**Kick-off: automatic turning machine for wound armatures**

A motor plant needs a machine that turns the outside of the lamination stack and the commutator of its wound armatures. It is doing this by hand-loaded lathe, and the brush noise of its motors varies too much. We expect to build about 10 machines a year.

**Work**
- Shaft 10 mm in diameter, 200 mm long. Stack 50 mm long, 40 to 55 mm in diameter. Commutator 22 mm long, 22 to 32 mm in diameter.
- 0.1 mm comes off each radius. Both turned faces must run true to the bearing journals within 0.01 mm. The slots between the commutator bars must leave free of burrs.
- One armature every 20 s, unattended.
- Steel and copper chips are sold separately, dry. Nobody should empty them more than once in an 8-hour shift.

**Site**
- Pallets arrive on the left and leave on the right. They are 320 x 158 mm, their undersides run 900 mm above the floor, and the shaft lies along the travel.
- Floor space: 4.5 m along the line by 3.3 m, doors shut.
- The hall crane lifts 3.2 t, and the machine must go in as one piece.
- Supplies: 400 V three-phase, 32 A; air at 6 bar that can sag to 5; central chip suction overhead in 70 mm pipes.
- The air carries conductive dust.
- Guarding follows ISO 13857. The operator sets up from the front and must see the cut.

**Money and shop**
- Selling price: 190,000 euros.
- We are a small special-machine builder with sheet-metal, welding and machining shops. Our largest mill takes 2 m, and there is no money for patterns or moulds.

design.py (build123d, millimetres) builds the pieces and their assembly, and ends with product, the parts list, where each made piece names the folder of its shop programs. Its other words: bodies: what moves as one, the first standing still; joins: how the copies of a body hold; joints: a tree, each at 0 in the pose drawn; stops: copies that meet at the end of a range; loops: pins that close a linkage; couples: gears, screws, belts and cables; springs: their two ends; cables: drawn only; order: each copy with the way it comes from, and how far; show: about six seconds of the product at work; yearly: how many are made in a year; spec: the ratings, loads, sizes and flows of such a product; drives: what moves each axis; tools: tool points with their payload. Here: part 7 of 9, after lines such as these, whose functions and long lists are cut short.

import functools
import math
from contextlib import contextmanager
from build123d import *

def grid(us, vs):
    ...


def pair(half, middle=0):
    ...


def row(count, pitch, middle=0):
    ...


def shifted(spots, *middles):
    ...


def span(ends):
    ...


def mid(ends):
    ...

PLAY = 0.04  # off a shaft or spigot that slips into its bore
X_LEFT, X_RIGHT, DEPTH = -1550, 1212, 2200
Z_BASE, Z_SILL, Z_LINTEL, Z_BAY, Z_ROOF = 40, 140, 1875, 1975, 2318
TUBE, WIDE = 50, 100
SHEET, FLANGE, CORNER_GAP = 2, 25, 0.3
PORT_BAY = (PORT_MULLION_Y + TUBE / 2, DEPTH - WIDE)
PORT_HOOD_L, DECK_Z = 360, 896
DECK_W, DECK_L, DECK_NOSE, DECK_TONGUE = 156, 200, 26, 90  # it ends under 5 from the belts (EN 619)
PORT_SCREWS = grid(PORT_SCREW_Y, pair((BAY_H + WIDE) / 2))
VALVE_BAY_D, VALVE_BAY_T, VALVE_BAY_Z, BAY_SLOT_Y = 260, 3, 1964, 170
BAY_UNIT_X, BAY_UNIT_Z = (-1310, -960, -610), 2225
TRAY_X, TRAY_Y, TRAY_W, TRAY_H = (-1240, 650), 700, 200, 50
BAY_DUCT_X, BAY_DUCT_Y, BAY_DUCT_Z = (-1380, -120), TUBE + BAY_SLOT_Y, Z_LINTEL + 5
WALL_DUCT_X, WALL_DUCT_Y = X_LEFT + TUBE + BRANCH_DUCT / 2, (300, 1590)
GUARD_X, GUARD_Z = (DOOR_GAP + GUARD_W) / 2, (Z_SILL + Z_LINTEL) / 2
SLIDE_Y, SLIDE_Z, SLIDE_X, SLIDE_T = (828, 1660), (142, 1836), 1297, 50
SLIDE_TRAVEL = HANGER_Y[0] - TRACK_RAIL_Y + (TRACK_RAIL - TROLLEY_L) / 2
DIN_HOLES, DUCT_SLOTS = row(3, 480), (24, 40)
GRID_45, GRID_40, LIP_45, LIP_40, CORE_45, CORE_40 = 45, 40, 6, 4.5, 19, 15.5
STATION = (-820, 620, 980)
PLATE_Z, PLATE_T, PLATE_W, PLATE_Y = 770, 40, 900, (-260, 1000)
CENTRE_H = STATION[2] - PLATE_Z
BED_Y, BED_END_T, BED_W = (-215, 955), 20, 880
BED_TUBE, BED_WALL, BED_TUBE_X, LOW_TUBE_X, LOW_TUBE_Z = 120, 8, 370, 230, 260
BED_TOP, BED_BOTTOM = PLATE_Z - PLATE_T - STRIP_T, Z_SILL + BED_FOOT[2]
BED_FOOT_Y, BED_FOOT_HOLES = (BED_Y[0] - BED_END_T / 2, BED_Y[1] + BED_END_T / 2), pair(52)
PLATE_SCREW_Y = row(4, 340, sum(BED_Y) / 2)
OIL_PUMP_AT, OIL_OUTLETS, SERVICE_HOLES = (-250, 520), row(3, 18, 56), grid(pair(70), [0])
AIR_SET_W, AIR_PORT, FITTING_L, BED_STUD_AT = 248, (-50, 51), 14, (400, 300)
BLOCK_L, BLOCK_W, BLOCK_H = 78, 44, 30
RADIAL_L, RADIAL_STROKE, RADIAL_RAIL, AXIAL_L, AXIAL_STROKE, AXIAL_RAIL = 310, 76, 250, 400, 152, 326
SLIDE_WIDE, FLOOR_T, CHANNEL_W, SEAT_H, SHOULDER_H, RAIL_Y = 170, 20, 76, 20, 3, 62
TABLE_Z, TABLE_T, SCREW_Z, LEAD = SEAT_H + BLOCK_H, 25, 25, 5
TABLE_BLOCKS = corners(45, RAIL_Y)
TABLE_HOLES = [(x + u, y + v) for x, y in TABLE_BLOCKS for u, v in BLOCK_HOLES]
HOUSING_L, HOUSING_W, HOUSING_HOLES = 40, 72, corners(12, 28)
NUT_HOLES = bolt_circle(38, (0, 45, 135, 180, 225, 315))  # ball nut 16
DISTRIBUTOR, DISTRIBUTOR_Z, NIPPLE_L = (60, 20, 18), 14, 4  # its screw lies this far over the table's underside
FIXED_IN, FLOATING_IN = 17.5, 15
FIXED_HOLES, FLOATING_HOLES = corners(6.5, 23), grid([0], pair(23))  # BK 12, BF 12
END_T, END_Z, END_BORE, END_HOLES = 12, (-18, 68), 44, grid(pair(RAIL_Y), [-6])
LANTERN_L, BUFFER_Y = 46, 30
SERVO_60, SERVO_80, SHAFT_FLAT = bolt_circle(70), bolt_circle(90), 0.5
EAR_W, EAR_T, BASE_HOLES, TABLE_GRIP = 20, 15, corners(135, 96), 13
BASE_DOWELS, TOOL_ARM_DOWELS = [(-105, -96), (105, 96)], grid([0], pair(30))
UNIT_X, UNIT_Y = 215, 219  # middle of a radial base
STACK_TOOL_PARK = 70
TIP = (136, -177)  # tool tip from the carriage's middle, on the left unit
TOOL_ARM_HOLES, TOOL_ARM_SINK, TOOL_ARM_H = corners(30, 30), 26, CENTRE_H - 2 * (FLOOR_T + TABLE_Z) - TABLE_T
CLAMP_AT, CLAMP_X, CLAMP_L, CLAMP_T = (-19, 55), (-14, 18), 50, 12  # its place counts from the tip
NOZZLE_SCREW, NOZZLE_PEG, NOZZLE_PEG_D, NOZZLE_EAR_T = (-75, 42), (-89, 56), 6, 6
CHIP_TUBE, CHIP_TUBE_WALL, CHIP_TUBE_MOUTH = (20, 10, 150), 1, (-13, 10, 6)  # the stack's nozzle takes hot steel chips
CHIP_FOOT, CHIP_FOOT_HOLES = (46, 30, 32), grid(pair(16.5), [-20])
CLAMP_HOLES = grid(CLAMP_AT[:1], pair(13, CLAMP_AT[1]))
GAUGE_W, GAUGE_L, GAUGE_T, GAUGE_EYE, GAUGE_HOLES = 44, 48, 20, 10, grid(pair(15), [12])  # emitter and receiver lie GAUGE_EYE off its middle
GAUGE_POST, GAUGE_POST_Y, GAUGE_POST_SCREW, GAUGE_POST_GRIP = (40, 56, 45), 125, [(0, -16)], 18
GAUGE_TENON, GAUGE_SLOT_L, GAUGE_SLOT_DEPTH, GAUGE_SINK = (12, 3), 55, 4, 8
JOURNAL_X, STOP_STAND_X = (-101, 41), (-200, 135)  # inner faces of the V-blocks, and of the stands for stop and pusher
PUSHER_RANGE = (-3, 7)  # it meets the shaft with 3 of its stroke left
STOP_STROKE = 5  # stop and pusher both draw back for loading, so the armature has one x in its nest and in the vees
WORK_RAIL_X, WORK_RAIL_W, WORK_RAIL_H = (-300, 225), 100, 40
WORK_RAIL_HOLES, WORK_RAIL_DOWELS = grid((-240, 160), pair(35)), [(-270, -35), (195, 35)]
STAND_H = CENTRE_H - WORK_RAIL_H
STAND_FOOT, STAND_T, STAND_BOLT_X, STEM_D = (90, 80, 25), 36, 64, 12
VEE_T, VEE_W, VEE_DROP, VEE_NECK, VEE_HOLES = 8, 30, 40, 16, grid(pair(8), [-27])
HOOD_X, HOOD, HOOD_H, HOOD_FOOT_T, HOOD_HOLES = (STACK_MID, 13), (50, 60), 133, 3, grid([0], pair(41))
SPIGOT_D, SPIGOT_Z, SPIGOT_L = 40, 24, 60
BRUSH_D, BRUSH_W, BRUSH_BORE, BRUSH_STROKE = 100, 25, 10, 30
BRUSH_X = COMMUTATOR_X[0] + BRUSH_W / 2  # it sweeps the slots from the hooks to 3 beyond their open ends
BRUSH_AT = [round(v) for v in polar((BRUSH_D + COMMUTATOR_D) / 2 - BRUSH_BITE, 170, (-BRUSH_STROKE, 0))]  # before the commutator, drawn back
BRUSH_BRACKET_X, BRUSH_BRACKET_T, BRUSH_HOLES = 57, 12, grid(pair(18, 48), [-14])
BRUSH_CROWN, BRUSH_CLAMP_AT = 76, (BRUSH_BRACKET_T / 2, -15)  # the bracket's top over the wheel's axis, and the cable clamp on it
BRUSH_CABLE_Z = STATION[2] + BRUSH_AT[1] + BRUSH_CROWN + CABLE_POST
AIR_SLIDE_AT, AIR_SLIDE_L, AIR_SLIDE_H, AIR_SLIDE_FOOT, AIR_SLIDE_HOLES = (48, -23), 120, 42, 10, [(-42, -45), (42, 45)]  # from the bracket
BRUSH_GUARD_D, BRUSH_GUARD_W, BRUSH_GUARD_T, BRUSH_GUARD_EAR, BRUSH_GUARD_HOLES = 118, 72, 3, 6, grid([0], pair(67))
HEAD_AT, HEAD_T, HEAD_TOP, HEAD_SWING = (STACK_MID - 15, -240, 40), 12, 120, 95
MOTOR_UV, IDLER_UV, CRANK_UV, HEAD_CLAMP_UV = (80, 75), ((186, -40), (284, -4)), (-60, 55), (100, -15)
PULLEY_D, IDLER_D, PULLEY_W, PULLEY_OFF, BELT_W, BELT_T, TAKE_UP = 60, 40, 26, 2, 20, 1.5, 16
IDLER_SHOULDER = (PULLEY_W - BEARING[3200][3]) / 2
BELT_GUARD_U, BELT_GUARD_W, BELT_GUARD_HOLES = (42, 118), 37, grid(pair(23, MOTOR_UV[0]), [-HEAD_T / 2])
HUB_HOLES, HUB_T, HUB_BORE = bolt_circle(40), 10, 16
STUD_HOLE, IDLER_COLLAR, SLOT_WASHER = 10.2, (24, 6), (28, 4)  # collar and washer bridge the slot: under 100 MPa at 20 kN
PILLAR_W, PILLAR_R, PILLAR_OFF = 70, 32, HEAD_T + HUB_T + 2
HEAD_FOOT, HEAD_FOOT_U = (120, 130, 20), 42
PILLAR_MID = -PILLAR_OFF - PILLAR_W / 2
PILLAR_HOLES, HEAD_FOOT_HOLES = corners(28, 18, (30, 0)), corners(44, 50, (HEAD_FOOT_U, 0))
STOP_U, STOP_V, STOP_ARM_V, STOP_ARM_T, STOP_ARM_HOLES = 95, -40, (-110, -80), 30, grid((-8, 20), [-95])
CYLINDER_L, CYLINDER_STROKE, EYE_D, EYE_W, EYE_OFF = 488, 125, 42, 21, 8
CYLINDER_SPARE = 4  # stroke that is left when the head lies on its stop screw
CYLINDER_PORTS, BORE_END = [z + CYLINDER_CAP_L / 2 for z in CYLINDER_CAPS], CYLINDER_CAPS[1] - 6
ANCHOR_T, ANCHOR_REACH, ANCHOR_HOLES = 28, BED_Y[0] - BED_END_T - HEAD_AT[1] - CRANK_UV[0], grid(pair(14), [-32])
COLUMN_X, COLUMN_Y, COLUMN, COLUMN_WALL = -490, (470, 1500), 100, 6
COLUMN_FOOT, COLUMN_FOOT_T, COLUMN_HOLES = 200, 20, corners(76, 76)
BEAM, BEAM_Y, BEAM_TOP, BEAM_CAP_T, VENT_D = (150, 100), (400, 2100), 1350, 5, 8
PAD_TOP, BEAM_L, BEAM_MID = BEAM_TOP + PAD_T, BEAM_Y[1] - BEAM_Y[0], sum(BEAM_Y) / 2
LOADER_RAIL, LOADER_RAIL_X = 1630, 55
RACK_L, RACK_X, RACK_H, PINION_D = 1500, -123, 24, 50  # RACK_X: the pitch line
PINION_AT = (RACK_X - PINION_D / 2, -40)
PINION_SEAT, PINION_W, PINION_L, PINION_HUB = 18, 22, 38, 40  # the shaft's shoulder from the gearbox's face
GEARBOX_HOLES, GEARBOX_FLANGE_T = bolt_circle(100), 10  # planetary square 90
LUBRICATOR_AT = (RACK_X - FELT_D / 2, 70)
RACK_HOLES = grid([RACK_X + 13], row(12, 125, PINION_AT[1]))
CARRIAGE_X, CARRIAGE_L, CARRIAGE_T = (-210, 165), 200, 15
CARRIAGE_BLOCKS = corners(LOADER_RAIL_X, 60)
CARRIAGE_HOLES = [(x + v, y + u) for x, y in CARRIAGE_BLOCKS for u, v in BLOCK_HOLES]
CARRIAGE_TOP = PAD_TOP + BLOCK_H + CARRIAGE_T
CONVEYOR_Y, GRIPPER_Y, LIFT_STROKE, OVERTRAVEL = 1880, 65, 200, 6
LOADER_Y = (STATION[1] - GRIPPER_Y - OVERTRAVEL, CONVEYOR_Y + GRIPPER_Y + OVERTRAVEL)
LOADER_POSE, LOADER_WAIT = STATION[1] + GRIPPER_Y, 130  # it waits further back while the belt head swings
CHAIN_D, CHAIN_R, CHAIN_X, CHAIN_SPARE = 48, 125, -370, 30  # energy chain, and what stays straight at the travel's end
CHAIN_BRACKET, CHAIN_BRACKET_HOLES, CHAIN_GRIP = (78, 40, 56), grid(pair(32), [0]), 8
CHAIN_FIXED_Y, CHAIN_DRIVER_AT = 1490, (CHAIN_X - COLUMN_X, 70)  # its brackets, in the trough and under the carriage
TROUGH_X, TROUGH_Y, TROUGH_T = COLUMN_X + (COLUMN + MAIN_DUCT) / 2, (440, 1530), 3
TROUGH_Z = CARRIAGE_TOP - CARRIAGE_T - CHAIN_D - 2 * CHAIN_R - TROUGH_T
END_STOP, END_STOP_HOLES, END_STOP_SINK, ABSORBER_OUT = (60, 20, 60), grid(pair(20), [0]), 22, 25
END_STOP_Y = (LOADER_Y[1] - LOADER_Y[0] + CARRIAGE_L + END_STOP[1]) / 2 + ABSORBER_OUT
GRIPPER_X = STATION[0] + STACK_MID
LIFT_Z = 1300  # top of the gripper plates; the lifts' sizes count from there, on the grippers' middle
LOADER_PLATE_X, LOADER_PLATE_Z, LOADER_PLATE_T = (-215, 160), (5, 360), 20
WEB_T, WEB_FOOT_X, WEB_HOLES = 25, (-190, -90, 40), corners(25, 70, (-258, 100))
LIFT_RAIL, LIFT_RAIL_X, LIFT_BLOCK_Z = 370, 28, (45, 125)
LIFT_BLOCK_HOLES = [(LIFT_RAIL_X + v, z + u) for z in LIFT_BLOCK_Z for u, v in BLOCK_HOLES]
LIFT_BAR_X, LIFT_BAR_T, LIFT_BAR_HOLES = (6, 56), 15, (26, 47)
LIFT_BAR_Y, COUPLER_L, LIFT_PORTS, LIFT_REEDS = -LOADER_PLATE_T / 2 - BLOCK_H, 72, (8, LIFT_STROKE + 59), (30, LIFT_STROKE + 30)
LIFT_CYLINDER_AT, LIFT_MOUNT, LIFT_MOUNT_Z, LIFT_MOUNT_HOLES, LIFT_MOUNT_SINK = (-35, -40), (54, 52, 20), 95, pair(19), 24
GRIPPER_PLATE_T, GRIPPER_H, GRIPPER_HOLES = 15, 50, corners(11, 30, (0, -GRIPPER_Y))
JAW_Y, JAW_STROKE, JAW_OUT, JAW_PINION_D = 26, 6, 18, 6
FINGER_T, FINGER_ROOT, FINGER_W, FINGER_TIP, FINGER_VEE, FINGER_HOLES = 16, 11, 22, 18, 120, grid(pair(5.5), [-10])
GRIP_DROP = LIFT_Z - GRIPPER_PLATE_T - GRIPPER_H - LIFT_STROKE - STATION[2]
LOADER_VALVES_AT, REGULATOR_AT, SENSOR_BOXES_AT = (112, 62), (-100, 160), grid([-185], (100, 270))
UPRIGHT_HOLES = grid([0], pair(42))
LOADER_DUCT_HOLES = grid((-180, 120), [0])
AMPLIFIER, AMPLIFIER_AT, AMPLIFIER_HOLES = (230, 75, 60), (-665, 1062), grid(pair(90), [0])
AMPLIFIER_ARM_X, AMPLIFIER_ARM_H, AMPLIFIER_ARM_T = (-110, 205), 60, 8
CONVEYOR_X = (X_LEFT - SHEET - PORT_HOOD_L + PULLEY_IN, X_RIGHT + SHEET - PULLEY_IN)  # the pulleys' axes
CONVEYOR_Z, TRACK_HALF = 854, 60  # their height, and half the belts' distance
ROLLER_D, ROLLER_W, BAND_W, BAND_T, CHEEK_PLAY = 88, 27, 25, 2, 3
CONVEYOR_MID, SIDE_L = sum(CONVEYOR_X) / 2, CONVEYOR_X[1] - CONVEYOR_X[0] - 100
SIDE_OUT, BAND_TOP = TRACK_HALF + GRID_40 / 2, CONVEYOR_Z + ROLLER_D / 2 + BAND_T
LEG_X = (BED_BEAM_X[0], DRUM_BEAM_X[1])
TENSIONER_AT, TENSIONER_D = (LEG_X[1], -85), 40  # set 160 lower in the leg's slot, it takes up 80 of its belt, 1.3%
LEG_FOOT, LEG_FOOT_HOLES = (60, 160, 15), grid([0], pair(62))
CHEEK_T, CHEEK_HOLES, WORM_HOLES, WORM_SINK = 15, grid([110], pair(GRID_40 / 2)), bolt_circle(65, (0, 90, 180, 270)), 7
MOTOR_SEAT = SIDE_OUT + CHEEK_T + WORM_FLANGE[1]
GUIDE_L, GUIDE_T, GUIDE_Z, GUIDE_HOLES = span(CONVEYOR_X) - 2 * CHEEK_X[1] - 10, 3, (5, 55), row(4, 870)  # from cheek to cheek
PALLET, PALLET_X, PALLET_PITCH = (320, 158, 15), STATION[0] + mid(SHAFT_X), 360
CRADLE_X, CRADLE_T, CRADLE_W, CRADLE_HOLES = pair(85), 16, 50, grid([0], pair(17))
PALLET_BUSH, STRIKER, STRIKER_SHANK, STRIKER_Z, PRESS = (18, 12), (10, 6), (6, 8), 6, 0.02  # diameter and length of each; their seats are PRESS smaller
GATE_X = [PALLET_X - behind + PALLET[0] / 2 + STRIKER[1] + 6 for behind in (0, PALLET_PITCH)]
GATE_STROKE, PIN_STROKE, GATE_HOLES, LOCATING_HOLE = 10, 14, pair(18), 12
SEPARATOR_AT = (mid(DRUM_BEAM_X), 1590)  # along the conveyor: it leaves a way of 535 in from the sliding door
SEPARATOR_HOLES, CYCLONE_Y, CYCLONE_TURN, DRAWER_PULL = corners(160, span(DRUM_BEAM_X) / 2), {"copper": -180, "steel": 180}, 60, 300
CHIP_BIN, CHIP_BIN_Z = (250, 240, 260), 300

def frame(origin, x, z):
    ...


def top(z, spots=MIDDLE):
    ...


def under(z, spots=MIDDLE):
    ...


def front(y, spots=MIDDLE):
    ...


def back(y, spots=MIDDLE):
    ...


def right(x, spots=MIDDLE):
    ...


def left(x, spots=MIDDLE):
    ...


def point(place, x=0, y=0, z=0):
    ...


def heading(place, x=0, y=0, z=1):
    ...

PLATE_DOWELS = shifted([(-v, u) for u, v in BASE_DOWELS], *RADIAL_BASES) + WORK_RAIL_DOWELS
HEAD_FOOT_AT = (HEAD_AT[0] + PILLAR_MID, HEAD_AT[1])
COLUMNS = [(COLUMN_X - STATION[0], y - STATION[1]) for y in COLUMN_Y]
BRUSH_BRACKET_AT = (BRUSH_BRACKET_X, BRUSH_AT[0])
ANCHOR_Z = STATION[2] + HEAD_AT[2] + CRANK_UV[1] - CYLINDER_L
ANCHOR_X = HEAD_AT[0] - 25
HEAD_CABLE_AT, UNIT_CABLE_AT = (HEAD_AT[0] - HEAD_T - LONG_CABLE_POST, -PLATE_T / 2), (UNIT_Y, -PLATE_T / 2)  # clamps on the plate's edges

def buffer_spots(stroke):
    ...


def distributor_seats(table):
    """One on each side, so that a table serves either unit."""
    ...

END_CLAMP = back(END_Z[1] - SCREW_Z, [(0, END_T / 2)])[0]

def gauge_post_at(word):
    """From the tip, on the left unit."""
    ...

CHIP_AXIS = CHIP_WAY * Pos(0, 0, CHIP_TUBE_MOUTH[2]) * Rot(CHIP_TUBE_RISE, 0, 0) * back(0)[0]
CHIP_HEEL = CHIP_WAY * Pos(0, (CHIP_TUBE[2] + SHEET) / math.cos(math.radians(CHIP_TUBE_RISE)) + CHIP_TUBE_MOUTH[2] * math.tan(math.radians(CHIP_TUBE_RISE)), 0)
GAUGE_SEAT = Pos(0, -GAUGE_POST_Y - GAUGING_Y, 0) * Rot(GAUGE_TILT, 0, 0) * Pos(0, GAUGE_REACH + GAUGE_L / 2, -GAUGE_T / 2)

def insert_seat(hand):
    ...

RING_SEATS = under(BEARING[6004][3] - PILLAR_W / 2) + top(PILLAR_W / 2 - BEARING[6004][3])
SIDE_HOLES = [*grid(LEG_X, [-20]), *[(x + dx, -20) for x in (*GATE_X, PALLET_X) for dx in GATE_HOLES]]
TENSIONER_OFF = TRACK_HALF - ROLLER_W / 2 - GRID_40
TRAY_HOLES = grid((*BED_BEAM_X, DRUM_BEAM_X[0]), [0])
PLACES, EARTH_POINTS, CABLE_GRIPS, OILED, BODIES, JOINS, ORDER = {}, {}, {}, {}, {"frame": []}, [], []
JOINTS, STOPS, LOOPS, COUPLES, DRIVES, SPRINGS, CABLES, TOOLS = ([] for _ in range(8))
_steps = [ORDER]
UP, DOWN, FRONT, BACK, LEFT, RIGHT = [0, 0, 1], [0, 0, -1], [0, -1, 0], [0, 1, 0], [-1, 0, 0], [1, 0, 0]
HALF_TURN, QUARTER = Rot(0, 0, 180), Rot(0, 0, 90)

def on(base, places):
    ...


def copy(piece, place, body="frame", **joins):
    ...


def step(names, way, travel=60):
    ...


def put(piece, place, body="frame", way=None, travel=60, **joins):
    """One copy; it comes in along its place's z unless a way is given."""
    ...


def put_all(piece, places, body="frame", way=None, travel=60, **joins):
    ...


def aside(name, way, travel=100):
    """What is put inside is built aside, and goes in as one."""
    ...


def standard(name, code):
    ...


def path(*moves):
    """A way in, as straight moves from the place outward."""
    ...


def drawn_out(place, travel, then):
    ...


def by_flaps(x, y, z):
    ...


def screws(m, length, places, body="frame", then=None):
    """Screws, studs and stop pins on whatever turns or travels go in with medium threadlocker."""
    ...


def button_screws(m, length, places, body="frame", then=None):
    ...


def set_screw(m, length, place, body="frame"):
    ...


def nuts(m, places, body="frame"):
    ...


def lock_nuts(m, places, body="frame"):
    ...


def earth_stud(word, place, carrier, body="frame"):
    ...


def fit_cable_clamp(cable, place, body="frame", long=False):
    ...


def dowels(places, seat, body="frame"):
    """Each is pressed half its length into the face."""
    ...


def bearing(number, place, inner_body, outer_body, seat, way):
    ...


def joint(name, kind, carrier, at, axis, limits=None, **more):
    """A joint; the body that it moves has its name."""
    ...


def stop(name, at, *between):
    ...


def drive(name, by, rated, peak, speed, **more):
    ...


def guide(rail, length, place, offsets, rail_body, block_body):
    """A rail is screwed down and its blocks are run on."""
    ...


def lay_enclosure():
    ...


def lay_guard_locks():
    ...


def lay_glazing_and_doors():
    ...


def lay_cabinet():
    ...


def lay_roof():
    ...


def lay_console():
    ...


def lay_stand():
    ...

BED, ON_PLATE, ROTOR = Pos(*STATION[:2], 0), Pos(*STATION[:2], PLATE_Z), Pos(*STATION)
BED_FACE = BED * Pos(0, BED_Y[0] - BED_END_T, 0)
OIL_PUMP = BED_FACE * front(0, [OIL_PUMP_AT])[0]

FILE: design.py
def lay_bed():
    end = put("Bed front plate", BED_FACE)
    upper = put_all("Bed tube", on(BED, top(BED_TOP - BED_TUBE / 2, grid(pair(BED_TUBE_X), [mid(BED_Y)]))), way=BACK, weld=end)
    lower = put_all("Bed tube", on(BED, top(LOW_TUBE_Z, grid(pair(LOW_TUBE_X), [mid(BED_Y)]))), way=BACK, weld=end)
    ends = [end, put("Bed rear plate", BED * Pos(0, BED_Y[1], 0), way=BACK, weld=upper + lower)]
    for y, plate in zip(BED_FOOT_Y, ends):
        put("Bed foot", BED * Pos(0, y, Z_SILL), way=DOWN, weld=plate)
    for x, tube in zip(pair(BED_TUBE_X), upper):
        put("Bed strip", BED * Pos(x, mid(BED_Y), BED_TOP), weld=tube)
        put("Bed web", BED * Pos(x, mid(BED_Y), BED_TOP - BED_TUBE), way=RIGHT if x > 0 else LEFT, travel=100, weld=[tube, *ends])
    earth_stud("bed", BED_FACE * front(0, [BED_STUD_AT])[0], end)
    dowels(on(ON_PLATE, top(0, PLATE_DOWELS)), put("Bed plate", ON_PLATE))
    screws(12, 45, on(ON_PLATE, top(-13, grid(pair(BED_TUBE_X), PLATE_SCREW_Y))))
    put("Oil pump", OIL_PUMP)
    screws(6, 16, on(OIL_PUMP, top(4, SERVICE_HOLES)))


def lay_feed_axis(name, kind, rail, at, length, stroke, carrier, table, table_turn, **more):
    """Rails, screw and motor on a channel at its place, and the table on them; gives the table's place."""
    rotor, to_motor, seat = f"{name} screw", heading(at, 1, 0, 0), at * Pos(0, 0, TABLE_Z)
    distributor = max(on(seat * table_turn, distributor_seats(table)), key=lambda place: place.position.Y)
    side = math.copysign(1, point(at.inverse() * distributor)[1])  # the nut's oil port looks that way
    OILED[name] = (at, distributor, side)

    def axis(x):
        return at * right(x, [(0, SCREW_Z)])[0]

    for y in pair(RAIL_Y):
        guide(*rail, at * Pos(0, y, SEAT_H), pair(TABLE_BLOCKS[-1][0]), carrier, name)
    buffers = put_all("Buffer", on(at, top(0, buffer_spots(stroke))), carrier)
    fixed, floating = at * Pos(length / 2 - FIXED_IN, 0, 0), at * Pos(FLOATING_IN - length / 2, 0, 0)
    with aside(rotor, UP):
        screw, nut = step([copy(f"{kind} screw", axis(0), rotor), copy(f"{kind} nut", axis(HOUSING_L / 2) * Rot(0, 0, 90 - 90 * side), name)], UP)
        housing = put("Nut housing", at * Pos(0, 0, SCREW_Z), name, heading(at, -1, 0, 0), length)
        screws(5, 20, on(axis(HOUSING_L / 2), top(10, NUT_HOLES)), name)
        put("Floating support", floating, carrier, heading(at, -1, 0, 0))
        put("Fixed support", fixed, carrier, to_motor)
        put("Screw locknut", axis(length / 2 - FIXED_IN + 12.5), rotor)
    screws(6, 40, on(fixed, top(31, FIXED_HOLES)) + on(floating, top(31, FLOATING_HOLES)), carrier)
    for piece, end in (("Blind plate", at * left(-length / 2, [(0, SCREW_Z)])[0]), ("End plate", axis(length / 2))):
        put(piece, end, carrier, travel=25)
        screws(6, 16, on(end, top(END_T - 7, shifted(END_HOLES, (0, -SCREW_Z)))), carrier)
    coupling = put("Coupling", axis(length / 2 + 8), rotor, clamp=screw)
    put("Lantern", axis(length / 2 + END_T), carrier)
    flange = axis(length / 2 + END_T + LANTERN_L)
    motor = step([copy("Servo case", flange * Rot(0, 180, 0), carrier), copy("Servo shaft", flange * Rot(0, 180, 0), rotor, clamp=coupling)], to_motor, 35)
    screws(5, 65, on(flange, top(8, SERVO_60)), carrier)
    if carrier != "frame":
        fit_cable_clamp(carrier, axis(length / 2) * END_CLAMP, carrier)
    put(table, seat * table_turn, name)
    screws(5, 20, on(seat, top(TABLE_GRIP, TABLE_HOLES)), name)
    screws(6, 25, on(seat, top(TABLE_GRIP, HOUSING_HOLES)), name)
    put("Oil distributor", distributor, name, travel=30)
    screws(6, 25, on(distributor, top(DISTRIBUTOR[2] - 4)), name)
    for end in (at, at * HALF_TURN):
        cover = put(f"{kind} bellows", end * right(-length / 2)[0], carrier, UP)
        SPRINGS.append({"copy": cover, "from": [carrier, point(end, -length / 2, 0, TABLE_Z + 9)], "to": [name, point(end, -SLIDE_WIDE / 2, 0, TABLE_Z + 9)]})
    limits = pair(stroke / 2)
    joint(name, "slide", carrier, point(seat), to_motor, limits, **more)
    joint(rotor, "hinge", carrier, point(axis(length / 2 - FIXED_IN)), to_motor)
    COUPLES.append({"follows": rotor, "drive": name, "ratio": -360 / LEAD, "between": [screw, nut], "unit": True})
    for limit, buffer in zip(limits, buffers):
        stop(name, limit, housing, buffer)
    drive(name, motor, 1400, 4300, 250)  # 1.27 N m and 3000 rpm on a lead of 5
    return seat * table_turn


def lay_tool_unit(word, hand, insert):
    """hand: -1 for the left unit, 1 for the right one."""
    radial, axial, base = f"{word} radial", f"{word} axial", ON_PLATE * Pos(hand * UNIT_X, UNIT_Y, FLOOR_T) * QUARTER
    clear_of_work = {"after": {axial: STACK_TOOL_PARK}} if hand < 0 else {}  # with work in place, the whole infeed is free only beyond the shaft's end

    def from_tip(spots):
        return [(-hand * x, y) for x, y in spots]

    with aside(f"{word} unit", UP):
        put("Radial base", base)
        saddle = lay_feed_axis(radial, "Radial", ("Radial rail", RADIAL_RAIL), base, RADIAL_L, RADIAL_STROKE, "frame", "Saddle", Pos(0, 0, FLOOR_T) * Rot(0, 0, -90 * hand), **clear_of_work)
        carriage = Pos(lay_feed_axis(axial, "Axial", ("Axial rail", AXIAL_RAIL), saddle, AXIAL_L, AXIAL_STROKE, radial, "Tool carriage", Pos()).position) * Pos(0, 0, TABLE_T)
        dowels(on(carriage, top(0, TOOL_ARM_DOWELS)), f"Tool carriage-{len(PLACES['Tool carriage'])}", axial)
        put(f"{word.capitalize()} tool arm", carriage, axial)
        screws(10, 35, on(carriage, top(TOOL_ARM_H - TOOL_ARM_SINK, TOOL_ARM_HOLES)), axial)
        tip = carriage * Pos(-hand * TIP[0], TIP[1], TOOL_ARM_H)
        put(f"{word.capitalize()} tool", tip, axial)
        seat = tip * insert_seat(hand)
        TOOLS.append({"on": put(insert, seat, axial), "at": point(tip), "payload_kg": 0})
        put("Insert screw", seat, axial)
        clamp, post = on(tip, top(0, from_tip([CLAMP_AT, gauge_post_at(word)])))
        put("Tool clamp", clamp * Rot(0, 0, 90 + 90 * hand), axial)
        screws(6, 20, on(tip, top(CLAMP_T - 6, from_tip(CLAMP_HOLES))), axial)
        if word == "stack":
            with aside("stack nozzle", UP):
                foot = put("Nozzle foot", tip * CHIP_HEEL, axial)
                put("Stack nozzle", tip * CHIP_AXIS, axial, heading(tip * CHIP_AXIS, z=-1), 20, weld=foot)
                put("Nozzle spigot", tip * CHIP_AXIS * Pos(0, 0, CHIP_TUBE[2] + SHEET), axial, weld=foot)
            button_screws(5, 10, on(tip * CHIP_HEEL, top(SHEET, CHIP_FOOT_HOLES)), axial)
        else:
            put("Commutator nozzle", tip, axial)
            screws(5, 16, on(tip, top(NOZZLE_EAR_T, from_tip([NOZZLE_SCREW]))), axial)
        put("Gauge post", post, axial)
        screws(8, 30, on(post, top(GAUGE_POST_GRIP, GAUGE_POST_SCREW)), axial)
        put("Laser gauge", post * GAUGE_SEAT, axial)
        screws(4, 20, on(post * GAUGE_SEAT, top(GAUGE_T - GAUGE_SINK, GAUGE_HOLES)), axial)
    for holes in (BASE_HOLES[:2], BASE_HOLES[2:]):
        screws(8, 30, on(base, top(EAR_T - FLOOR_T, holes)))
    fit_cable_clamp(radial, ON_PLATE * (right if hand > 0 else left)(hand * PLATE_W / 2, [UNIT_CABLE_AT])[0])


def fit_stand(piece, place):
    put("T-nut", place * Pos(-STAND_BOLT_X, 0, -STAND_H), way=heading(place, -1, 0, 0), travel=160)
    put(piece, place)
    screws(12, 45, on(place, top(STAND_FOOT[2] - STAND_H, [(-STAND_BOLT_X, 0)])))


def lay_work_holding():
    put("Work rail", ON_PLATE)
    screws(8, 40, on(ON_PLATE, top(WORK_RAIL_H - 14, WORK_RAIL_HOLES)))
    foot = ON_PLATE * Pos(mid(HOOD_X), 0, WORK_RAIL_H)
    with aside("hoods", UP, 200):
        plate = put("Hood foot", foot)
        for place in on(ON_PLATE, top(WORK_RAIL_H + HOOD_FOOT_T, grid(HOOD_X, [0]))):
            put("Hood spigot", place * front(-HOOD[1] / 2, [(0, SPIGOT_Z)])[0], weld=put("Chip hood", place, weld=plate))
    screws(5, 16, on(foot, top(HOOD_FOOT_T, HOOD_HOLES)))
    for x, turn in zip(JOURNAL_X, (0, 180)):
        place = ROTOR * Pos(x, 0, 0) * Rot(0, 0, turn)
        fit_stand("Block stand", place)
        put("V block", place * (left(-VEE_T) if turn else right(0))[0], way=UP)
        screws(5, 16, on(place, right(0, VEE_HOLES)))
    ends = [ROTOR * Pos(x, 0, 0) * Rot(0, 0, turn) for x, turn in zip(STOP_STAND_X, (0, 180))]
    for place in ends:
        fit_stand("Stop stand", place)
    anvil = step([copy("Stop cylinder", ends[0] * right(0)[0]), copy("Axial stop", ends[0] * right(0)[0], "axial stop")], LEFT, 110)
    pusher = step([copy("Pusher cylinder", ends[1] * right(0)[0]), copy("Pusher rod", ends[1] * right(0)[0], "pusher")], RIGHT, 110)
    for place in ends:
        set_screw(6, 12, place * Pos(-STAND_T / 2, 0, 18 - PLAY / 2))
    joint("axial stop", "slide", "frame", point(ends[0]), LEFT, (0, STOP_STROKE))
    for limit in (0, STOP_STROKE):
        stop("axial stop", limit, *anvil[::-1])
    drive("axial stop", anvil, 160, 188, 100)  # bore 20 at 6 bar, less its spring: the pusher can't lift it off its end stop
    joint("pusher", "slide", "frame", point(ends[1]), RIGHT, PUSHER_RANGE)
    for limit in PUSHER_RANGE:
        stop("pusher", limit, *pusher[::-1])
    drive("pusher", pusher, 50, 68, 100)  # bore 12 at 6 bar, less its spring; it holds the shaft on the stop against 10 N of feed


def lay_brush():
    """It deburrs the commutator in the turning station, while the belt holds and turns the rotor; its rim runs down into the copper hood."""
    name, feed, bracket = "brush", "brush slide", ON_PLATE * Pos(*BRUSH_BRACKET_AT, AIR_SLIDE_H)
    base = bracket * Pos(*AIR_SLIDE_AT, -AIR_SLIDE_H)
    flange, guard, shoulder = (ROTOR * left(x, [BRUSH_AT])[0] for x in (BRUSH_BRACKET_X + BRUSH_BRACKET_T, BRUSH_BRACKET_X, BRUSH_X + BRUSH_W / 2))
    slide = step([copy("Brush slide", base), copy("Brush table", base, feed)], UP, 250)
    screws(6, 20, on(base, top(AIR_SLIDE_FOOT, AIR_SLIDE_HOLES)))
    with aside(name, UP, 250):
        put("Brush bracket", bracket, feed)
        motor = step([copy("Servo case", flange, feed), copy("Servo shaft", flange, name)], RIGHT)
        screws(5, 20, on(flange, under(-8, SERVO_60)), feed)
        put("Brush arbor", shoulder, name)
        set_screw(6, 12, shoulder * back(19 - SHAFT_FLAT, [(0, -12)])[0], name)
        put("Brush wheel", shoulder, name)
        lock_nuts(BRUSH_BORE, on(shoulder, top(BRUSH_W)), name)
        put("Brush guard", guard, feed, travel=BRUSH_GUARD_W)
        screws(5, 16, on(guard, top(BRUSH_GUARD_EAR, BRUSH_GUARD_HOLES)), feed)
        fit_cable_clamp(feed, bracket * Pos(*BRUSH_CLAMP_AT, CENTRE_H + BRUSH_AT[1] + BRUSH_CROWN - AIR_SLIDE_H) * QUARTER, feed)
    screws(8, 30, on(bracket, top(16, BRUSH_HOLES)), feed, lambda x, y, z: [[0, -200, 0]])
    joint(feed, "slide", "frame", point(base, z=AIR_SLIDE_H / 2), BACK, (0, BRUSH_STROKE))
    for limit in (0, BRUSH_STROKE):
        stop(feed, limit, *slide[::-1])
    drive(feed, slide, 100, 120, 150)  # bore 16 at 6 bar; on its end stop the bristles press with 10 N, and the belt holds that journal down with 94
    joint(name, "hinge", feed, point(flange), LEFT)
    drive(name, motor, 1.27, 3.8, 18000)


HEAD = ROTOR * right(HEAD_AT[0], [HEAD_AT[1:]])[0]


def fit_stud(piece, place, body, slotted=False):
    name, seat = put(piece, place, body), place * under(-HEAD_T)[0]
    if slotted:
        put("Slot washer", seat, body, travel=30)
    lock_nuts(10, on(seat, top(SLOT_WASHER[1] * slotted)), body)
    return name


def armature(place, body, **joins):
    step([copy("Armature", place, body, **joins), copy("Winding", place, body)], UP)

def lay_belt_head():
    name, foot, pillar = "head", ON_PLATE * Pos(*HEAD_FOOT_AT, 0) * QUARTER, HEAD * Pos(0, 0, PILLAR_MID)
    armature(ROTOR * right(0)[0], "rotor")
    with aside("belt head", UP, 150):
        seat = put("Head pillar", pillar)
        put("Head foot", foot, way=DOWN)
        screws(10, 35, on(foot, under(11, PILLAR_HOLES)))
        for groove in on(pillar, RING_SEATS):
            put("Bore ring", groove, travel=20, snap=seat)
        rings = [bearing(6004, pillar * Pos(0, 0, z), name, "frame", seat, way) for z, way in ((-PILLAR_W / 2, LEFT), (PILLAR_W / 2 - 12, RIGHT))]
        put("Stop arm", HEAD * Pos(0, 0, -PILLAR_OFF))
        screws(8, 40, on(HEAD, top(STOP_ARM_T - PILLAR_OFF - 9, STOP_ARM_HOLES)))
        nuts(10, on(HEAD, back(STOP_ARM_V[1], [(STOP_U, -HEAD_T / 2)])))
        rest = put(standard("Stop screw", "ISO4017 M10x60"), HEAD * back(STOP_V - 6.4, [(STOP_U, -HEAD_T / 2)])[0])
        put("Head shaft", HEAD * under(-HEAD_T)[0], name, RIGHT, 100, press=rings)
        put("Shaft nut", HEAD * under(-PILLAR_OFF - PILLAR_W)[0], name)
        plate = put("Head plate", HEAD, name)
        screws(6, 20, on(HEAD, top(0, HUB_HOLES)), name)
        flange = HEAD * Pos(*MOTOR_UV, -HEAD_T)
        motor = step([copy("Belt motor case", flange, name), copy("Belt motor shaft", flange, "belt")], LEFT)
        screws(6, 20, on(flange, under(-8, SERVO_80)), name)
        pulley = put("Drive pulley", HEAD * Pos(*MOTOR_UV, PULLEY_OFF), "belt")
        set_screw(6, 12, HEAD * Pos(*MOTOR_UV, 0) * back(21.5, [(0, PULLEY_OFF + PULLEY_W / 2)])[0], "belt")
        idlers = {}
        for body, uv in zip(("front idler", "nose idler"), IDLER_UV):
            at = HEAD * Pos(*uv, PULLEY_OFF)
            axle = fit_stud("Idler stud", HEAD * Pos(*uv, 0), name, slotted=body == "front idler")
            with aside(body, RIGHT):
                idlers[body] = (put("Idler", at, body), at)
                ring = at * Pos(0, 0, IDLER_SHOULDER)
                step([copy("Inner ring 3200", ring, name), copy("Outer ring 3200", ring, body, press=idlers[body][0])], RIGHT, 30)
            put("Idler ring", at * Pos(0, 0, PULLEY_W - IDLER_SHOULDER), name, travel=20, snap=axle)
        belt = put("Drive belt", HEAD * Pos(0, 0, PULLEY_OFF + (PULLEY_W - BELT_W) / 2), name, {"in_place": "wound"})
        put("Belt guard", HEAD, name, UP, 150)
        button_screws(5, 10, on(HEAD, back(HEAD_TOP + SHEET, BELT_GUARD_HOLES)), name)
        fit_cable_clamp(name, HEAD * under(-HEAD_T, [HEAD_CLAMP_UV])[0], name, long=True)
        crank = HEAD * Pos(*CRANK_UV, 0)
        pins = [fit_stud("Cylinder stud", crank, name)]
    screws(10, 35, on(foot, top(HEAD_FOOT[2], HEAD_FOOT_HOLES)))
    anchor = crank * Pos(0, -CYLINDER_L, 0)
    put("Cylinder anchor", Pos(anchor.position), way=FRONT)
    screws(8, 30, on(BED_FACE, front(-14, shifted(ANCHOR_HOLES, (ANCHOR_X, ANCHOR_Z)))))
    pins.append(put("Cylinder stud", anchor))
    fit_cable_clamp(name, ON_PLATE * front(PLATE_Y[0], [HEAD_CABLE_AT])[0] * QUARTER, long=True)
    eye = Pos(*point(anchor, z=EYE_OFF + 0.1 + EYE_W / 2))
    cylinder = step([copy("Head cylinder", eye, "head cylinder"), copy("Head rod", eye, "head rod")], RIGHT, 30)
    for place, body, pin in zip((crank, anchor), (name, "frame"), pins):
        put("Retaining clip", place * Pos(0, 0, EYE_OFF + EYE_W + 0.2), body, FRONT, 20, snap=pin)
    joint(name, "hinge", "frame", point(pillar), RIGHT, (0, HEAD_SWING), after={"loader": LOADER_WAIT})
    joint("head cylinder", "hinge", "frame", point(eye), RIGHT)
    joint("head rod", "slide", "head cylinder", point(eye, z=CYLINDER_PORTS[1]), UP, (CYLINDER_SPARE - CYLINDER_STROKE, CYLINDER_SPARE))
    LOOPS.append({"between": ["head rod", name], "at": point(eye, z=CYLINDER_L), "axis": RIGHT})
    stop(name, 0, plate, rest)
    # 1180 N up and 990 N down at 6 bar, on a lever of 60; the belt lifts the head off its stop with 49 N m
    drive(name, cylinder, 59, 70, 180, brake=True)  # the brake is a pilot check
    joint("belt", "hinge", name, point(flange), RIGHT)
    drive("belt", motor, 2.4, 7.2, 18000)
    for body, (idler, at) in idlers.items():
        joint(body, "hinge", name, point(at), RIGHT)
        COUPLES.append({"follows": body, "drive": "belt", "between": [idler, pulley], "belt": belt})
    joint("rotor", "hinge", "frame", list(STATION), RIGHT)


# ---------------------------------------------------------------- loader
PAD = Pos(COLUMN_X, BEAM_MID, PAD_TOP)
CARRIAGE, LIFTS = Pos(COLUMN_X, LOADER_POSE, CARRIAGE_TOP), Pos(GRIPPER_X, LOADER_POSE, LIFT_Z)


def lay_lift(word, at):
    name, gear, out = f"{word} lift", f"{word} jaw pinion", heading(at, 0, -1, 0)
    rail = at * frame((LIFT_RAIL_X, LIFT_BAR_Y, LIFT_RAIL / 2), UP, BACK)
    hand = at * Pos(0, -GRIPPER_Y, -GRIPPER_PLATE_T - GRIPPER_H)
    jaws = {f"{word} jaw": hand, f"{word} counter jaw": hand * HALF_TURN}
    with aside(name, out):
        case, pinion, *slides = step([copy("Gripper", hand, name), copy("Gripper pinion", hand, gear), *[copy("Gripper jaw", place, jaw) for jaw, place in jaws.items()]], DOWN)
        for jaw, place in jaws.items():
            put("Finger", place * Pos(0, JAW_Y, 0), jaw, heading(place, 0, 1, 0))
            screws(4, 20, on(place, back(JAW_Y + FINGER_ROOT, FINGER_HOLES)), jaw)
        put("Gripper plate", at, name)
        screws(5, 16, on(at, top(-7, GRIPPER_HOLES)), name)
        put("Lift bar", at * Pos(0, LIFT_BAR_Y, 0), name)
        screws(6, 25, on(at, under(6 - GRIPPER_PLATE_T, grid(LIFT_BAR_HOLES, [LIFT_BAR_Y - LIFT_BAR_T / 2]))), name)
        guide("Rail 370", LIFT_RAIL, rail, [z - LIFT_RAIL / 2 for z in LIFT_BLOCK_Z], name, "loader")
    screws(5, 20, on(at, back(LOADER_PLATE_T / 2 - 7, LIFT_BLOCK_HOLES)), "loader")
    joint(name, "slide", "loader", point(rail), DOWN, (0, LIFT_STROKE), after={"head": HEAD_SWING})
    for jaw, place in jaws.items():
        joint(jaw, "slide", name, point(place, 0, JAW_Y - 9, 9), heading(place, 0, -1, 0), (0, JAW_STROKE))
    for limit in (0, JAW_STROKE):
        stop(f"{word} jaw", limit, slides[0], case)
    drive(f"{word} jaw", (case, slides[0]), 140, 140, 60)
    joint(gear, "hinge", name, point(hand, z=18), DOWN)
    turn = 360 / (math.pi * JAW_PINION_D)
    COUPLES.append({"follows": gear, "drive": f"{word} jaw", "ratio": turn, "between": [pinion, slides[0]], "unit": True})
    COUPLES.append({"follows": f"{word} counter jaw", "drive": gear, "ratio": 1 / turn, "between": [slides[1], pinion], "unit": True})
    TOOLS.append({"on": case, "at": point(hand, z=-GRIP_DROP), "payload_kg": 2.5})


def lay_lift_cylinder(word, at):
    name, mount = f"{word} lift", at * Pos(LIFT_CYLINDER_AT[0], -LOADER_PLATE_T / 2, LIFT_MOUNT_Z)
    put("Rod coupler", at * Pos(*LIFT_CYLINDER_AT, 0), name)
    put("Cylinder mount", mount, "loader", heading(at, 0, -1, 0))
    screws(6, 40, on(mount, front(LIFT_MOUNT_SINK - LIFT_MOUNT[1], grid(LIFT_MOUNT_HOLES, [0]))), "loader")
    nose = at * Pos(*LIFT_CYLINDER_AT, LIFT_MOUNT_Z + LIFT_MOUNT[2] / 2)
    cylinder = step([copy("Lift cylinder", nose, "loader"), copy("Lift rod", nose, name)], UP)
    for limit in (0, LIFT_STROKE):
        stop(name, limit, *cylinder[::-1])
    drive(name, cylinder, 245, 295, 500, brake=True)  # bore 25 at 6 bar; the brake is a pilot check


def fit_chain_bracket(seat, length, body):
    put("Chain bracket", seat, body)
    screws(6, length, on(seat, top(CHAIN_GRIP, CHAIN_BRACKET_HOLES)), body)


def lay_loader():
    name, feet = "loader", on(ON_PLATE, top(0, COLUMNS))
    amplifier = front(COLUMN_Y[0] - COLUMN / 2 - AMPLIFIER_ARM_T, [AMPLIFIER_AT])[0]
    with aside("loader frame", UP, 300):
        middle = Pos(COLUMN_X, BEAM_MID, BEAM_TOP - BEAM[1] / 2)
        beam = put("Loader beam", middle)
        put("Beam pad", PAD, weld=beam)
        for end in on(middle, front(-BEAM_L / 2) + back(BEAM_L / 2)):
            put("Beam cap", end, weld=beam)
        columns = put_all("Column", [foot * Pos(0, 0, COLUMN_FOOT_T) for foot in feet], way=DOWN, weld=beam)
        for foot, column in zip(feet, columns):
            put("Column foot", foot, way=DOWN, weld=column)
        put("Chain trough", Pos(TROUGH_X, mid(TROUGH_Y), TROUGH_Z) * QUARTER, way=RIGHT, weld=columns)
        put("Amplifier arm", amplifier, weld=columns[0])
    screws(12, 45, [s for foot in feet for s in on(foot, top(COLUMN_FOOT_T, COLUMN_HOLES))])
    fit_cable_clamp("brush slide", front(COLUMN_Y[0] - COLUMN / 2, [(COLUMN_X, BRUSH_CABLE_Z)])[0])
    fit_chain_bracket(Pos(CHAIN_X, CHAIN_FIXED_Y, TROUGH_Z + TROUGH_T), 12, "frame")
    for x in pair(LOADER_RAIL_X):
        guide("Loader rail", LOADER_RAIL, PAD * Pos(x, 0, 0) * QUARTER, pair(CARRIAGE_BLOCKS[-1][1], LOADER_POSE - BEAM_MID), "frame", name)
    pinion_at = CARRIAGE * under(0, [PINION_AT])[0]
    rack, pinion = step([copy("Rack", PAD), copy("Pinion", pinion_at * Pos(0, 0, PINION_SEAT), "pinion")], UP)
    screws(6, 25, on(PAD, top(RACK_H - 9, RACK_HOLES)))
    absorbers = []
    for end in (PAD * HALF_TURN * Pos(0, END_STOP_Y, 0), PAD * Pos(0, END_STOP_Y, 0)):
        put("End stop", end)
        screws(8, 50, on(end, top(END_STOP[2] - END_STOP_SINK, END_STOP_HOLES)))
        absorbers.append(put("Shock absorber", end * front(-END_STOP[1] / 2, [(0, BLOCK_H + CARRIAGE_T / 2)])[0], travel=65))
    with aside(name, UP):
        carriage = put("Loader carriage", CARRIAGE, name)
        fit_chain_bracket(CARRIAGE * under(-CARRIAGE_T, [CHAIN_DRIVER_AT])[0], 20, name)
        web = CARRIAGE * front(LOADER_PLATE_T / 2)[0]
        put("Loader web", web, name, UP)
        screws(8, 30, on(CARRIAGE, under(8 - CARRIAGE_T, grid(WEB_FOOT_X, [(LOADER_PLATE_T + WEB_T) / 2]))), name)
        put("Loader plate", LIFTS, name, FRONT)
        screws(8, 40, on(web, under(-WEB_T, WEB_HOLES)), name)
        motor = step([copy("Loader motor case", pinion_at, name), copy("Loader motor shaft", pinion_at, "pinion")], UP)
        for seat in on(pinion_at, under(-GEARBOX_FLANGE_T, GEARBOX_HOLES)):
            put("Cap screw M6x25", seat, name, path([0, 0, 27], [math.copysign(20, point(seat)[0] - point(pinion_at)[0]), 0, 0], [0, 0, 300]))
        put("Rack lubricator", CARRIAGE * Pos(*LUBRICATOR_AT, 0), name)
        lifts = (("front", LIFTS), ("rear", LIFTS * HALF_TURN))
        for lift in lifts:
            lay_lift(*lift)
        for lift in lifts:
            lay_lift_cylinder(*lift)
        for piece, spot in (("Loader valves", LOADER_VALVES_AT), ("Grip regulator", REGULATOR_AT), *(("Sensor box", s) for s in SENSOR_BOXES_AT)):
            seat = LIFTS * front(-LOADER_PLATE_T / 2, [spot])[0]
            put(piece, seat, name)
            screws(5, 16, on(seat, top(6, UPRIGHT_HOLES)), name)
        put("Loader duct", LIFTS * Pos(0, 0, LOADER_PLATE_Z[1]), name)
        button_screws(5, 10, on(LIFTS, top(LOADER_PLATE_Z[1] + 2, LOADER_DUCT_HOLES)), name)
    screws(5, 16, on(CARRIAGE, top(-6, CARRIAGE_HOLES)), name)
    set_screw(6, 12, pinion_at * back(22, [(0, PINION_SEAT + (PINION_W + PINION_L) / 2)])[0], "pinion")
    put("Pinion ring", pinion_at * Pos(0, 0, PINION_SEAT + PINION_L), "pinion", travel=20, snap=motor[1])
    put("Gauge amplifier", amplifier)
    screws(5, 16, on(amplifier, top(8, AMPLIFIER_HOLES)))
    limits = [y - LOADER_POSE for y in LOADER_Y]
    joint(name, "slide", "frame", point(CARRIAGE), BACK, limits)
    joint("pinion", "hinge", name, point(pinion_at), UP)
    COUPLES.append({"follows": "pinion", "drive": name, "ratio": -360 / (math.pi * PINION_D), "between": [pinion, rack], "unit": True})
    for limit, absorber in zip(limits, absorbers):
        stop(name, limit, carriage, absorber)
    drive(name, motor, 450, 1350, 1500)  # 2.4 N m through 5:1 on a pinion of 50


def lay_lathe():
    """The bed is fitted out and aligned aside, and a fork lift sets it in through the guard doors' opening."""
    with aside("lathe", path([0, 0, TRAY_H + 10], [0, -DEPTH, 0])):
        lay_bed()
        lay_tool_unit("stack", -1, "Carbide insert")
        lay_tool_unit("commutator", 1, "Diamond insert")
        lay_work_holding()
        lay_brush()
        lay_belt_head()
        lay_loader()
    for beam in pair(BED_TUBE_X):
        holes = shifted(grid([0], BED_FOOT_HOLES), *grid([beam], BED_FOOT_Y))
        screws(10, 35, on(BED, top(BED_BOTTOM, holes)), then=lambda x, y, z: [[math.copysign(130, beam), 0, TRAY_H], [0, -DEPTH, 0]])


# ---------------------------------------------------------------- conveyor and services
LINE = Pos(0, CONVEYOR_Y, CONVEYOR_Z)


def lay_conveyor():
    sides = (front(-SIDE_OUT)[0], back(SIDE_OUT)[0])
    middle, rollers = LINE * Pos(CONVEYOR_MID, 0, 0), []
    tensioners = dict(zip(("front tensioner", "rear tensioner"), on(LINE, front(-GRID_40, [TENSIONER_AT]) + back(GRID_40, [TENSIONER_AT]))))
    with aside("conveyor", path([0, 0, 10], [span(CONVEYOR_X) + 200, 0, 0])):
        profiles = on(middle, top(0, grid([0], pair(TRACK_HALF))))
        for place, profile in zip(profiles, put_all("Conveyor side", profiles)):
            put("Wear strip", place * Pos(0, 0, GRID_40), snap=profile)
        for x in LEG_X:
            foot = Pos(x, CONVEYOR_Y, Z_SILL)
            with aside(f"leg at {x}", DOWN):
                put("Conveyor leg", foot * Pos(0, 0, LEG_FOOT[2]))
                for name, seat in tensioners.items() if x == TENSIONER_AT[0] else ():
                    put("Slot nut 8", seat * QUARTER, way=UP, travel=120)
                    rollers += step([copy("Tension stud", seat), copy("Tension roller", seat * Pos(0, 0, TENSIONER_OFF), name)], heading(seat))[1:]
                put_all("Slot nut 8", [LINE * place * QUARTER for place in front(-GRID_40, [(x, -20)]) + back(GRID_40, [(x, -20)])], way=UP)
                put("Leg foot", foot, way=DOWN)
                screws(8, 30, on(foot, under(8.5, grid([0], pair(GRID_40 / 2)))))
        for name, case, rod, x, stroke in (("gate", "Gate cylinder", "Gate plunger", GATE_X[0], GATE_STROKE), ("queue gate", "Gate cylinder", "Gate plunger", GATE_X[1], GATE_STROKE), ("locator", "Locator cylinder", "Locator pin", PALLET_X, PIN_STROKE)):
            unit = step([copy(case, LINE * Pos(x, 0, 0)), copy(rod, LINE * Pos(x, 0, 0), name)], UP, 100)
            joint(name, "slide", "frame", point(LINE, x, 0, 20), DOWN, (0, stroke))
            for limit in (0, stroke):
                stop(name, limit, *unit[::-1])
            drive(name, unit, 120, 188, 100)  # bore 20 at 6 bar
        screws(8, 50, on(LINE, front(-SIDE_OUT, SIDE_HOLES[:2] + SIDE_HOLES[2::2])))
        screws(8, 50, on(LINE, back(SIDE_OUT, SIDE_HOLES[:2] + SIDE_HOLES[3::2])))
        for side in on(middle, sides):
            put("Slot bar", side * Pos(0, GRID_40 / 2, 0), way=heading(side, 1, 0, 0), travel=SIDE_L)
            put("Pallet guide", side)
            button_screws(8, 14, on(side, top(GUIDE_T, grid(GUIDE_HOLES, [GRID_40 / 2]))))
        pulleys = {}
        for name, piece, x, inward in (("return shaft", "Return shaft", CONVEYOR_X[0], 1), ("conveyor", "Drive shaft", CONVEYOR_X[1], -1)):
            at = LINE * back(0, [(x, 0)])[0]
            cheeks = [LINE * frame((x, way * SIDE_OUT, 0), (inward, 0, 0), (0, way, 0)) for way in (-1, 1)]
            put("Conveyor tie", at * Pos(-inward * CHEEK_HOLES[0][0], 0, 0), way=UP, travel=100)
            with aside(name + " end", [-inward, 0, 0], 150):
                shaft = put(piece, at, name)
                for z, way in zip(pair(TRACK_HALF), (FRONT, BACK)):
                    pulleys.setdefault(name, []).append(put("Conveyor pulley", at * Pos(0, 0, z - ROLLER_W / 2), name, way, 130))
                    set_screw(8, 20, at * right(31.5, [(0, z)])[0], name)
                for word, seat in zip(("front", "rear"), cheeks):
                    with aside(f"{word} cheek of the {piece.lower()}", heading(seat), 100):
                        JOINS.append([bearing(6004, seat, name, "frame", put("Conveyor cheek", seat), heading(seat, z=-1)), shaft, "press"])
                        if name == "conveyor" and word == "rear":
                            flange = at * Pos(0, 0, MOTOR_SEAT)
                            motor = step([copy("Conveyor motor", flange), copy("Conveyor motor shaft", flange, name)], BACK)
                            screws(6, 16, on(seat, under(WORM_SINK, WORM_HOLES)))
                            _steps[-2].append({"put": [copy("Shaft key", at * right(4, [(0, MOTOR_SEAT + 32)])[0], name, press=shaft)], "from": LEFT, "travel": 10})
            for seat in cheeks:
                screws(8, 75, on(seat, top(CHEEK_T, CHEEK_HOLES)))
        put("End washer", flange * Pos(0, 0, 60), "conveyor")
        screws(5, 16, on(flange, top(62)), "conveyor")
        belts = [put("Conveyor belt", middle * front(y)[0], way={"in_place": "wound"}) for y in pair(TRACK_HALF)]
    screws(8, 30, top(Z_SILL + LEG_FOOT[2], shifted(LEG_FOOT_HOLES, *grid(LEG_X, [CONVEYOR_Y]))))
    for word, side, x in (("left", left, X_LEFT - SHEET), ("right", right, X_RIGHT + SHEET)):
        panel = side(x, [(mid(PORT_BAY), GUARD_Z)])[0]
        with aside(f"{word} port", heading(panel), PORT_HOOD_L + 60):
            sheet = put("Port panel", panel)
            if side is left:  # two halves make a sleeve round the conveyor's end; its mouth, 120 high, is 860 from the queue gate
                mouth = panel * Pos(0, DECK_Z - GUARD_Z, PORT_HOOD_L)
                carrier = put("Port hood", mouth * HALF_TURN, way=DOWN, weld=[sheet, put("Port hood", mouth, weld=sheet)])
            else:  # the hood stands inside the wall
                mouth, carrier = panel * Pos(0, DECK_Z - GUARD_Z, 0), sheet
                put("Port hood", mouth * Pos(0, 0, -SHEET), way=LEFT, weld=sheet)
            put("Port deck", mouth * Rot(-90, 0, 0), way=heading(panel), travel=DECK_L + 10, weld=carrier)
        button_screws(5, 10, on(panel, top(0, PORT_SCREWS)))
    joint("conveyor", "hinge", "frame", point(LINE, CONVEYOR_X[1]), BACK)
    joint("return shaft", "hinge", "frame", point(LINE, CONVEYOR_X[0]), BACK)
    drive("conveyor", motor, 12, 20, 276)
    COUPLES.append({"follows": "return shaft", "drive": "conveyor", "between": [pulleys["return shaft"][0], pulleys["conveyor"][0]], "belt": belts[0]})
    for (name, seat), roller, pulley, belt in zip(tensioners.items(), rollers, pulleys["conveyor"], belts):
        joint(name, "hinge", "frame", point(seat, z=TENSIONER_OFF + ROLLER_W / 2), BACK)
        COUPLES.append({"follows": name, "drive": "conveyor", "between": [roller, pulley], "belt": belt})
    at, body = Pos(PALLET_X, CONVEYOR_Y, BAND_TOP), "pallet"
    with aside(body, path([0, 0, 100], [0, -DEPTH, 0])):
        plate = put("Pallet", at, body)
        put("Locating bush", at, body, DOWN, press=plate)
        put("Striker", at * right(PALLET[0] / 2, [(0, STRIKER_Z)])[0], body, press=plate)
        cradles = put_all("Cradle", [at * turn * Pos(CRADLE_X[1], 0, PALLET[2]) for turn in (HALF_TURN, Pos())], body)
        screws(6, 25, on(at, under(8, shifted(CRADLE_HOLES, *grid(CRADLE_X, [0])))), body)
    armature(right(STATION[0], [(CONVEYOR_Y, STATION[2])])[0], body, rests=cradles)
    # A free slide: the belts take the pallet along by friction, and slip under it at a gate
    joint(body, "slide", "frame", point(at), RIGHT, (0, 1800), after={"gate": GATE_STROKE, "locator": PIN_STROKE}, lifts_off=True, comes_out=True)


def lay_cable_tray():
    place = Pos(0, TRAY_Y, Z_SILL)
    put("Cable tray", place, way=path([0, 0, 60], [0, mid(SLIDE_Y) - TRAY_Y, 0], [X_RIGHT - X_LEFT, 0, 0]))
    for seat in on(place, top(1.5, TRAY_HOLES)):
        button_screws(8, 14, [seat])


def lay_services():
    at = Pos(*SEPARATOR_AT, Z_SILL) * Rot(0, 0, -90)
    drawers = {f"{metal} bin": at * Pos(0, y, CHIP_BIN_Z) for metal, y in CYCLONE_Y.items()}
    separator, *bins = step([copy("Chip separator", at), *[copy("Chip bin", place, name) for name, place in drawers.items()]], path([0, 0, 10], [0, mid(SLIDE_Y) - SEPARATOR_AT[1], 0], [1000, 0, 0]))
    screws(8, 20, on(at, top(5, SEPARATOR_HOLES)), then=lambda x, y, z: [[0, mid(SLIDE_Y) - y, WIDE], [1000, 0, 0]])
    for (name, place), drawer in zip(drawers.items(), bins):
        joint(name, "slide", "frame", point(place), FRONT, (0, DRAWER_PULL), after={"sliding door": SLIDE_TRAVEL}, comes_out=True)
        stop(name, 0, drawer, separator)
    seats = front(TUBE + VALVE_BAY_D - VALVE_BAY_T, grid(BAY_UNIT_X, [BAY_UNIT_Z]))
    rail = put("Top-hat rail", seats[1], way=path([0, -20, 0], [0, 0, -WIDE], [X_RIGHT - X_LEFT, 0, 0]))
    for seat in on(seats[1], top(1, grid(DIN_HOLES, [0]))):
        button_screws(5, 8, [seat], then=by_flaps)
    for piece, seat in zip(("Input station", "Valve terminal", "Valve terminal"), seats):
        put(piece, seat, way=drawn_out(seat, 20, by_flaps), snap=rail)


lay_enclosure()
lay_guard_locks()
lay_cable_tray()
lay_conveyor()
lay_lathe()
lay_services()
lay_cabinet()
lay_roof()
lay_glazing_and_doors()
lay_console()
lay_stand()

# ================================================================ cables, tubes and hoses
POWER, SIGNAL, SENSOR, MAINS, EARTH = "#d9741a rubber", "#77797b rubber", "#c9b27a rubber", "black rubber", "#8fb52a rubber"
AIR, AIR_MAIN, OIL, SUCTION = "#b9b7a8 rubber", "#3c5a9c rubber", "#d8c98a rubber", "#8d9294 rubber"
SAFETY = "#e6c217 rubber"
FLOOR_RUN_Z, PLATE_RUN_Z, PLATE_EDGE = Z_SILL + 9, PLATE_Z + 7, STATION[0] + PLATE_W / 2
DUCT_LEVELS, DROP_X = (BAY_DUCT_Z + 7, BAY_DUCT_Z + 16), -TUBE - 7
MAIN_LANES, BRANCH_LANES = row(10, 11, BAY_DUCT_Y), row(7, 7, WALL_DUCT_X)
UNDER_BELT_Z = 695  # lines cross under the conveyor's return run at its lowest
CONSOLE_STOP = 5  # the number of its contact block


def at(piece, number=1, x=0, y=0, z=0):
    return point(PLACES[piece][number - 1], x, y, z)
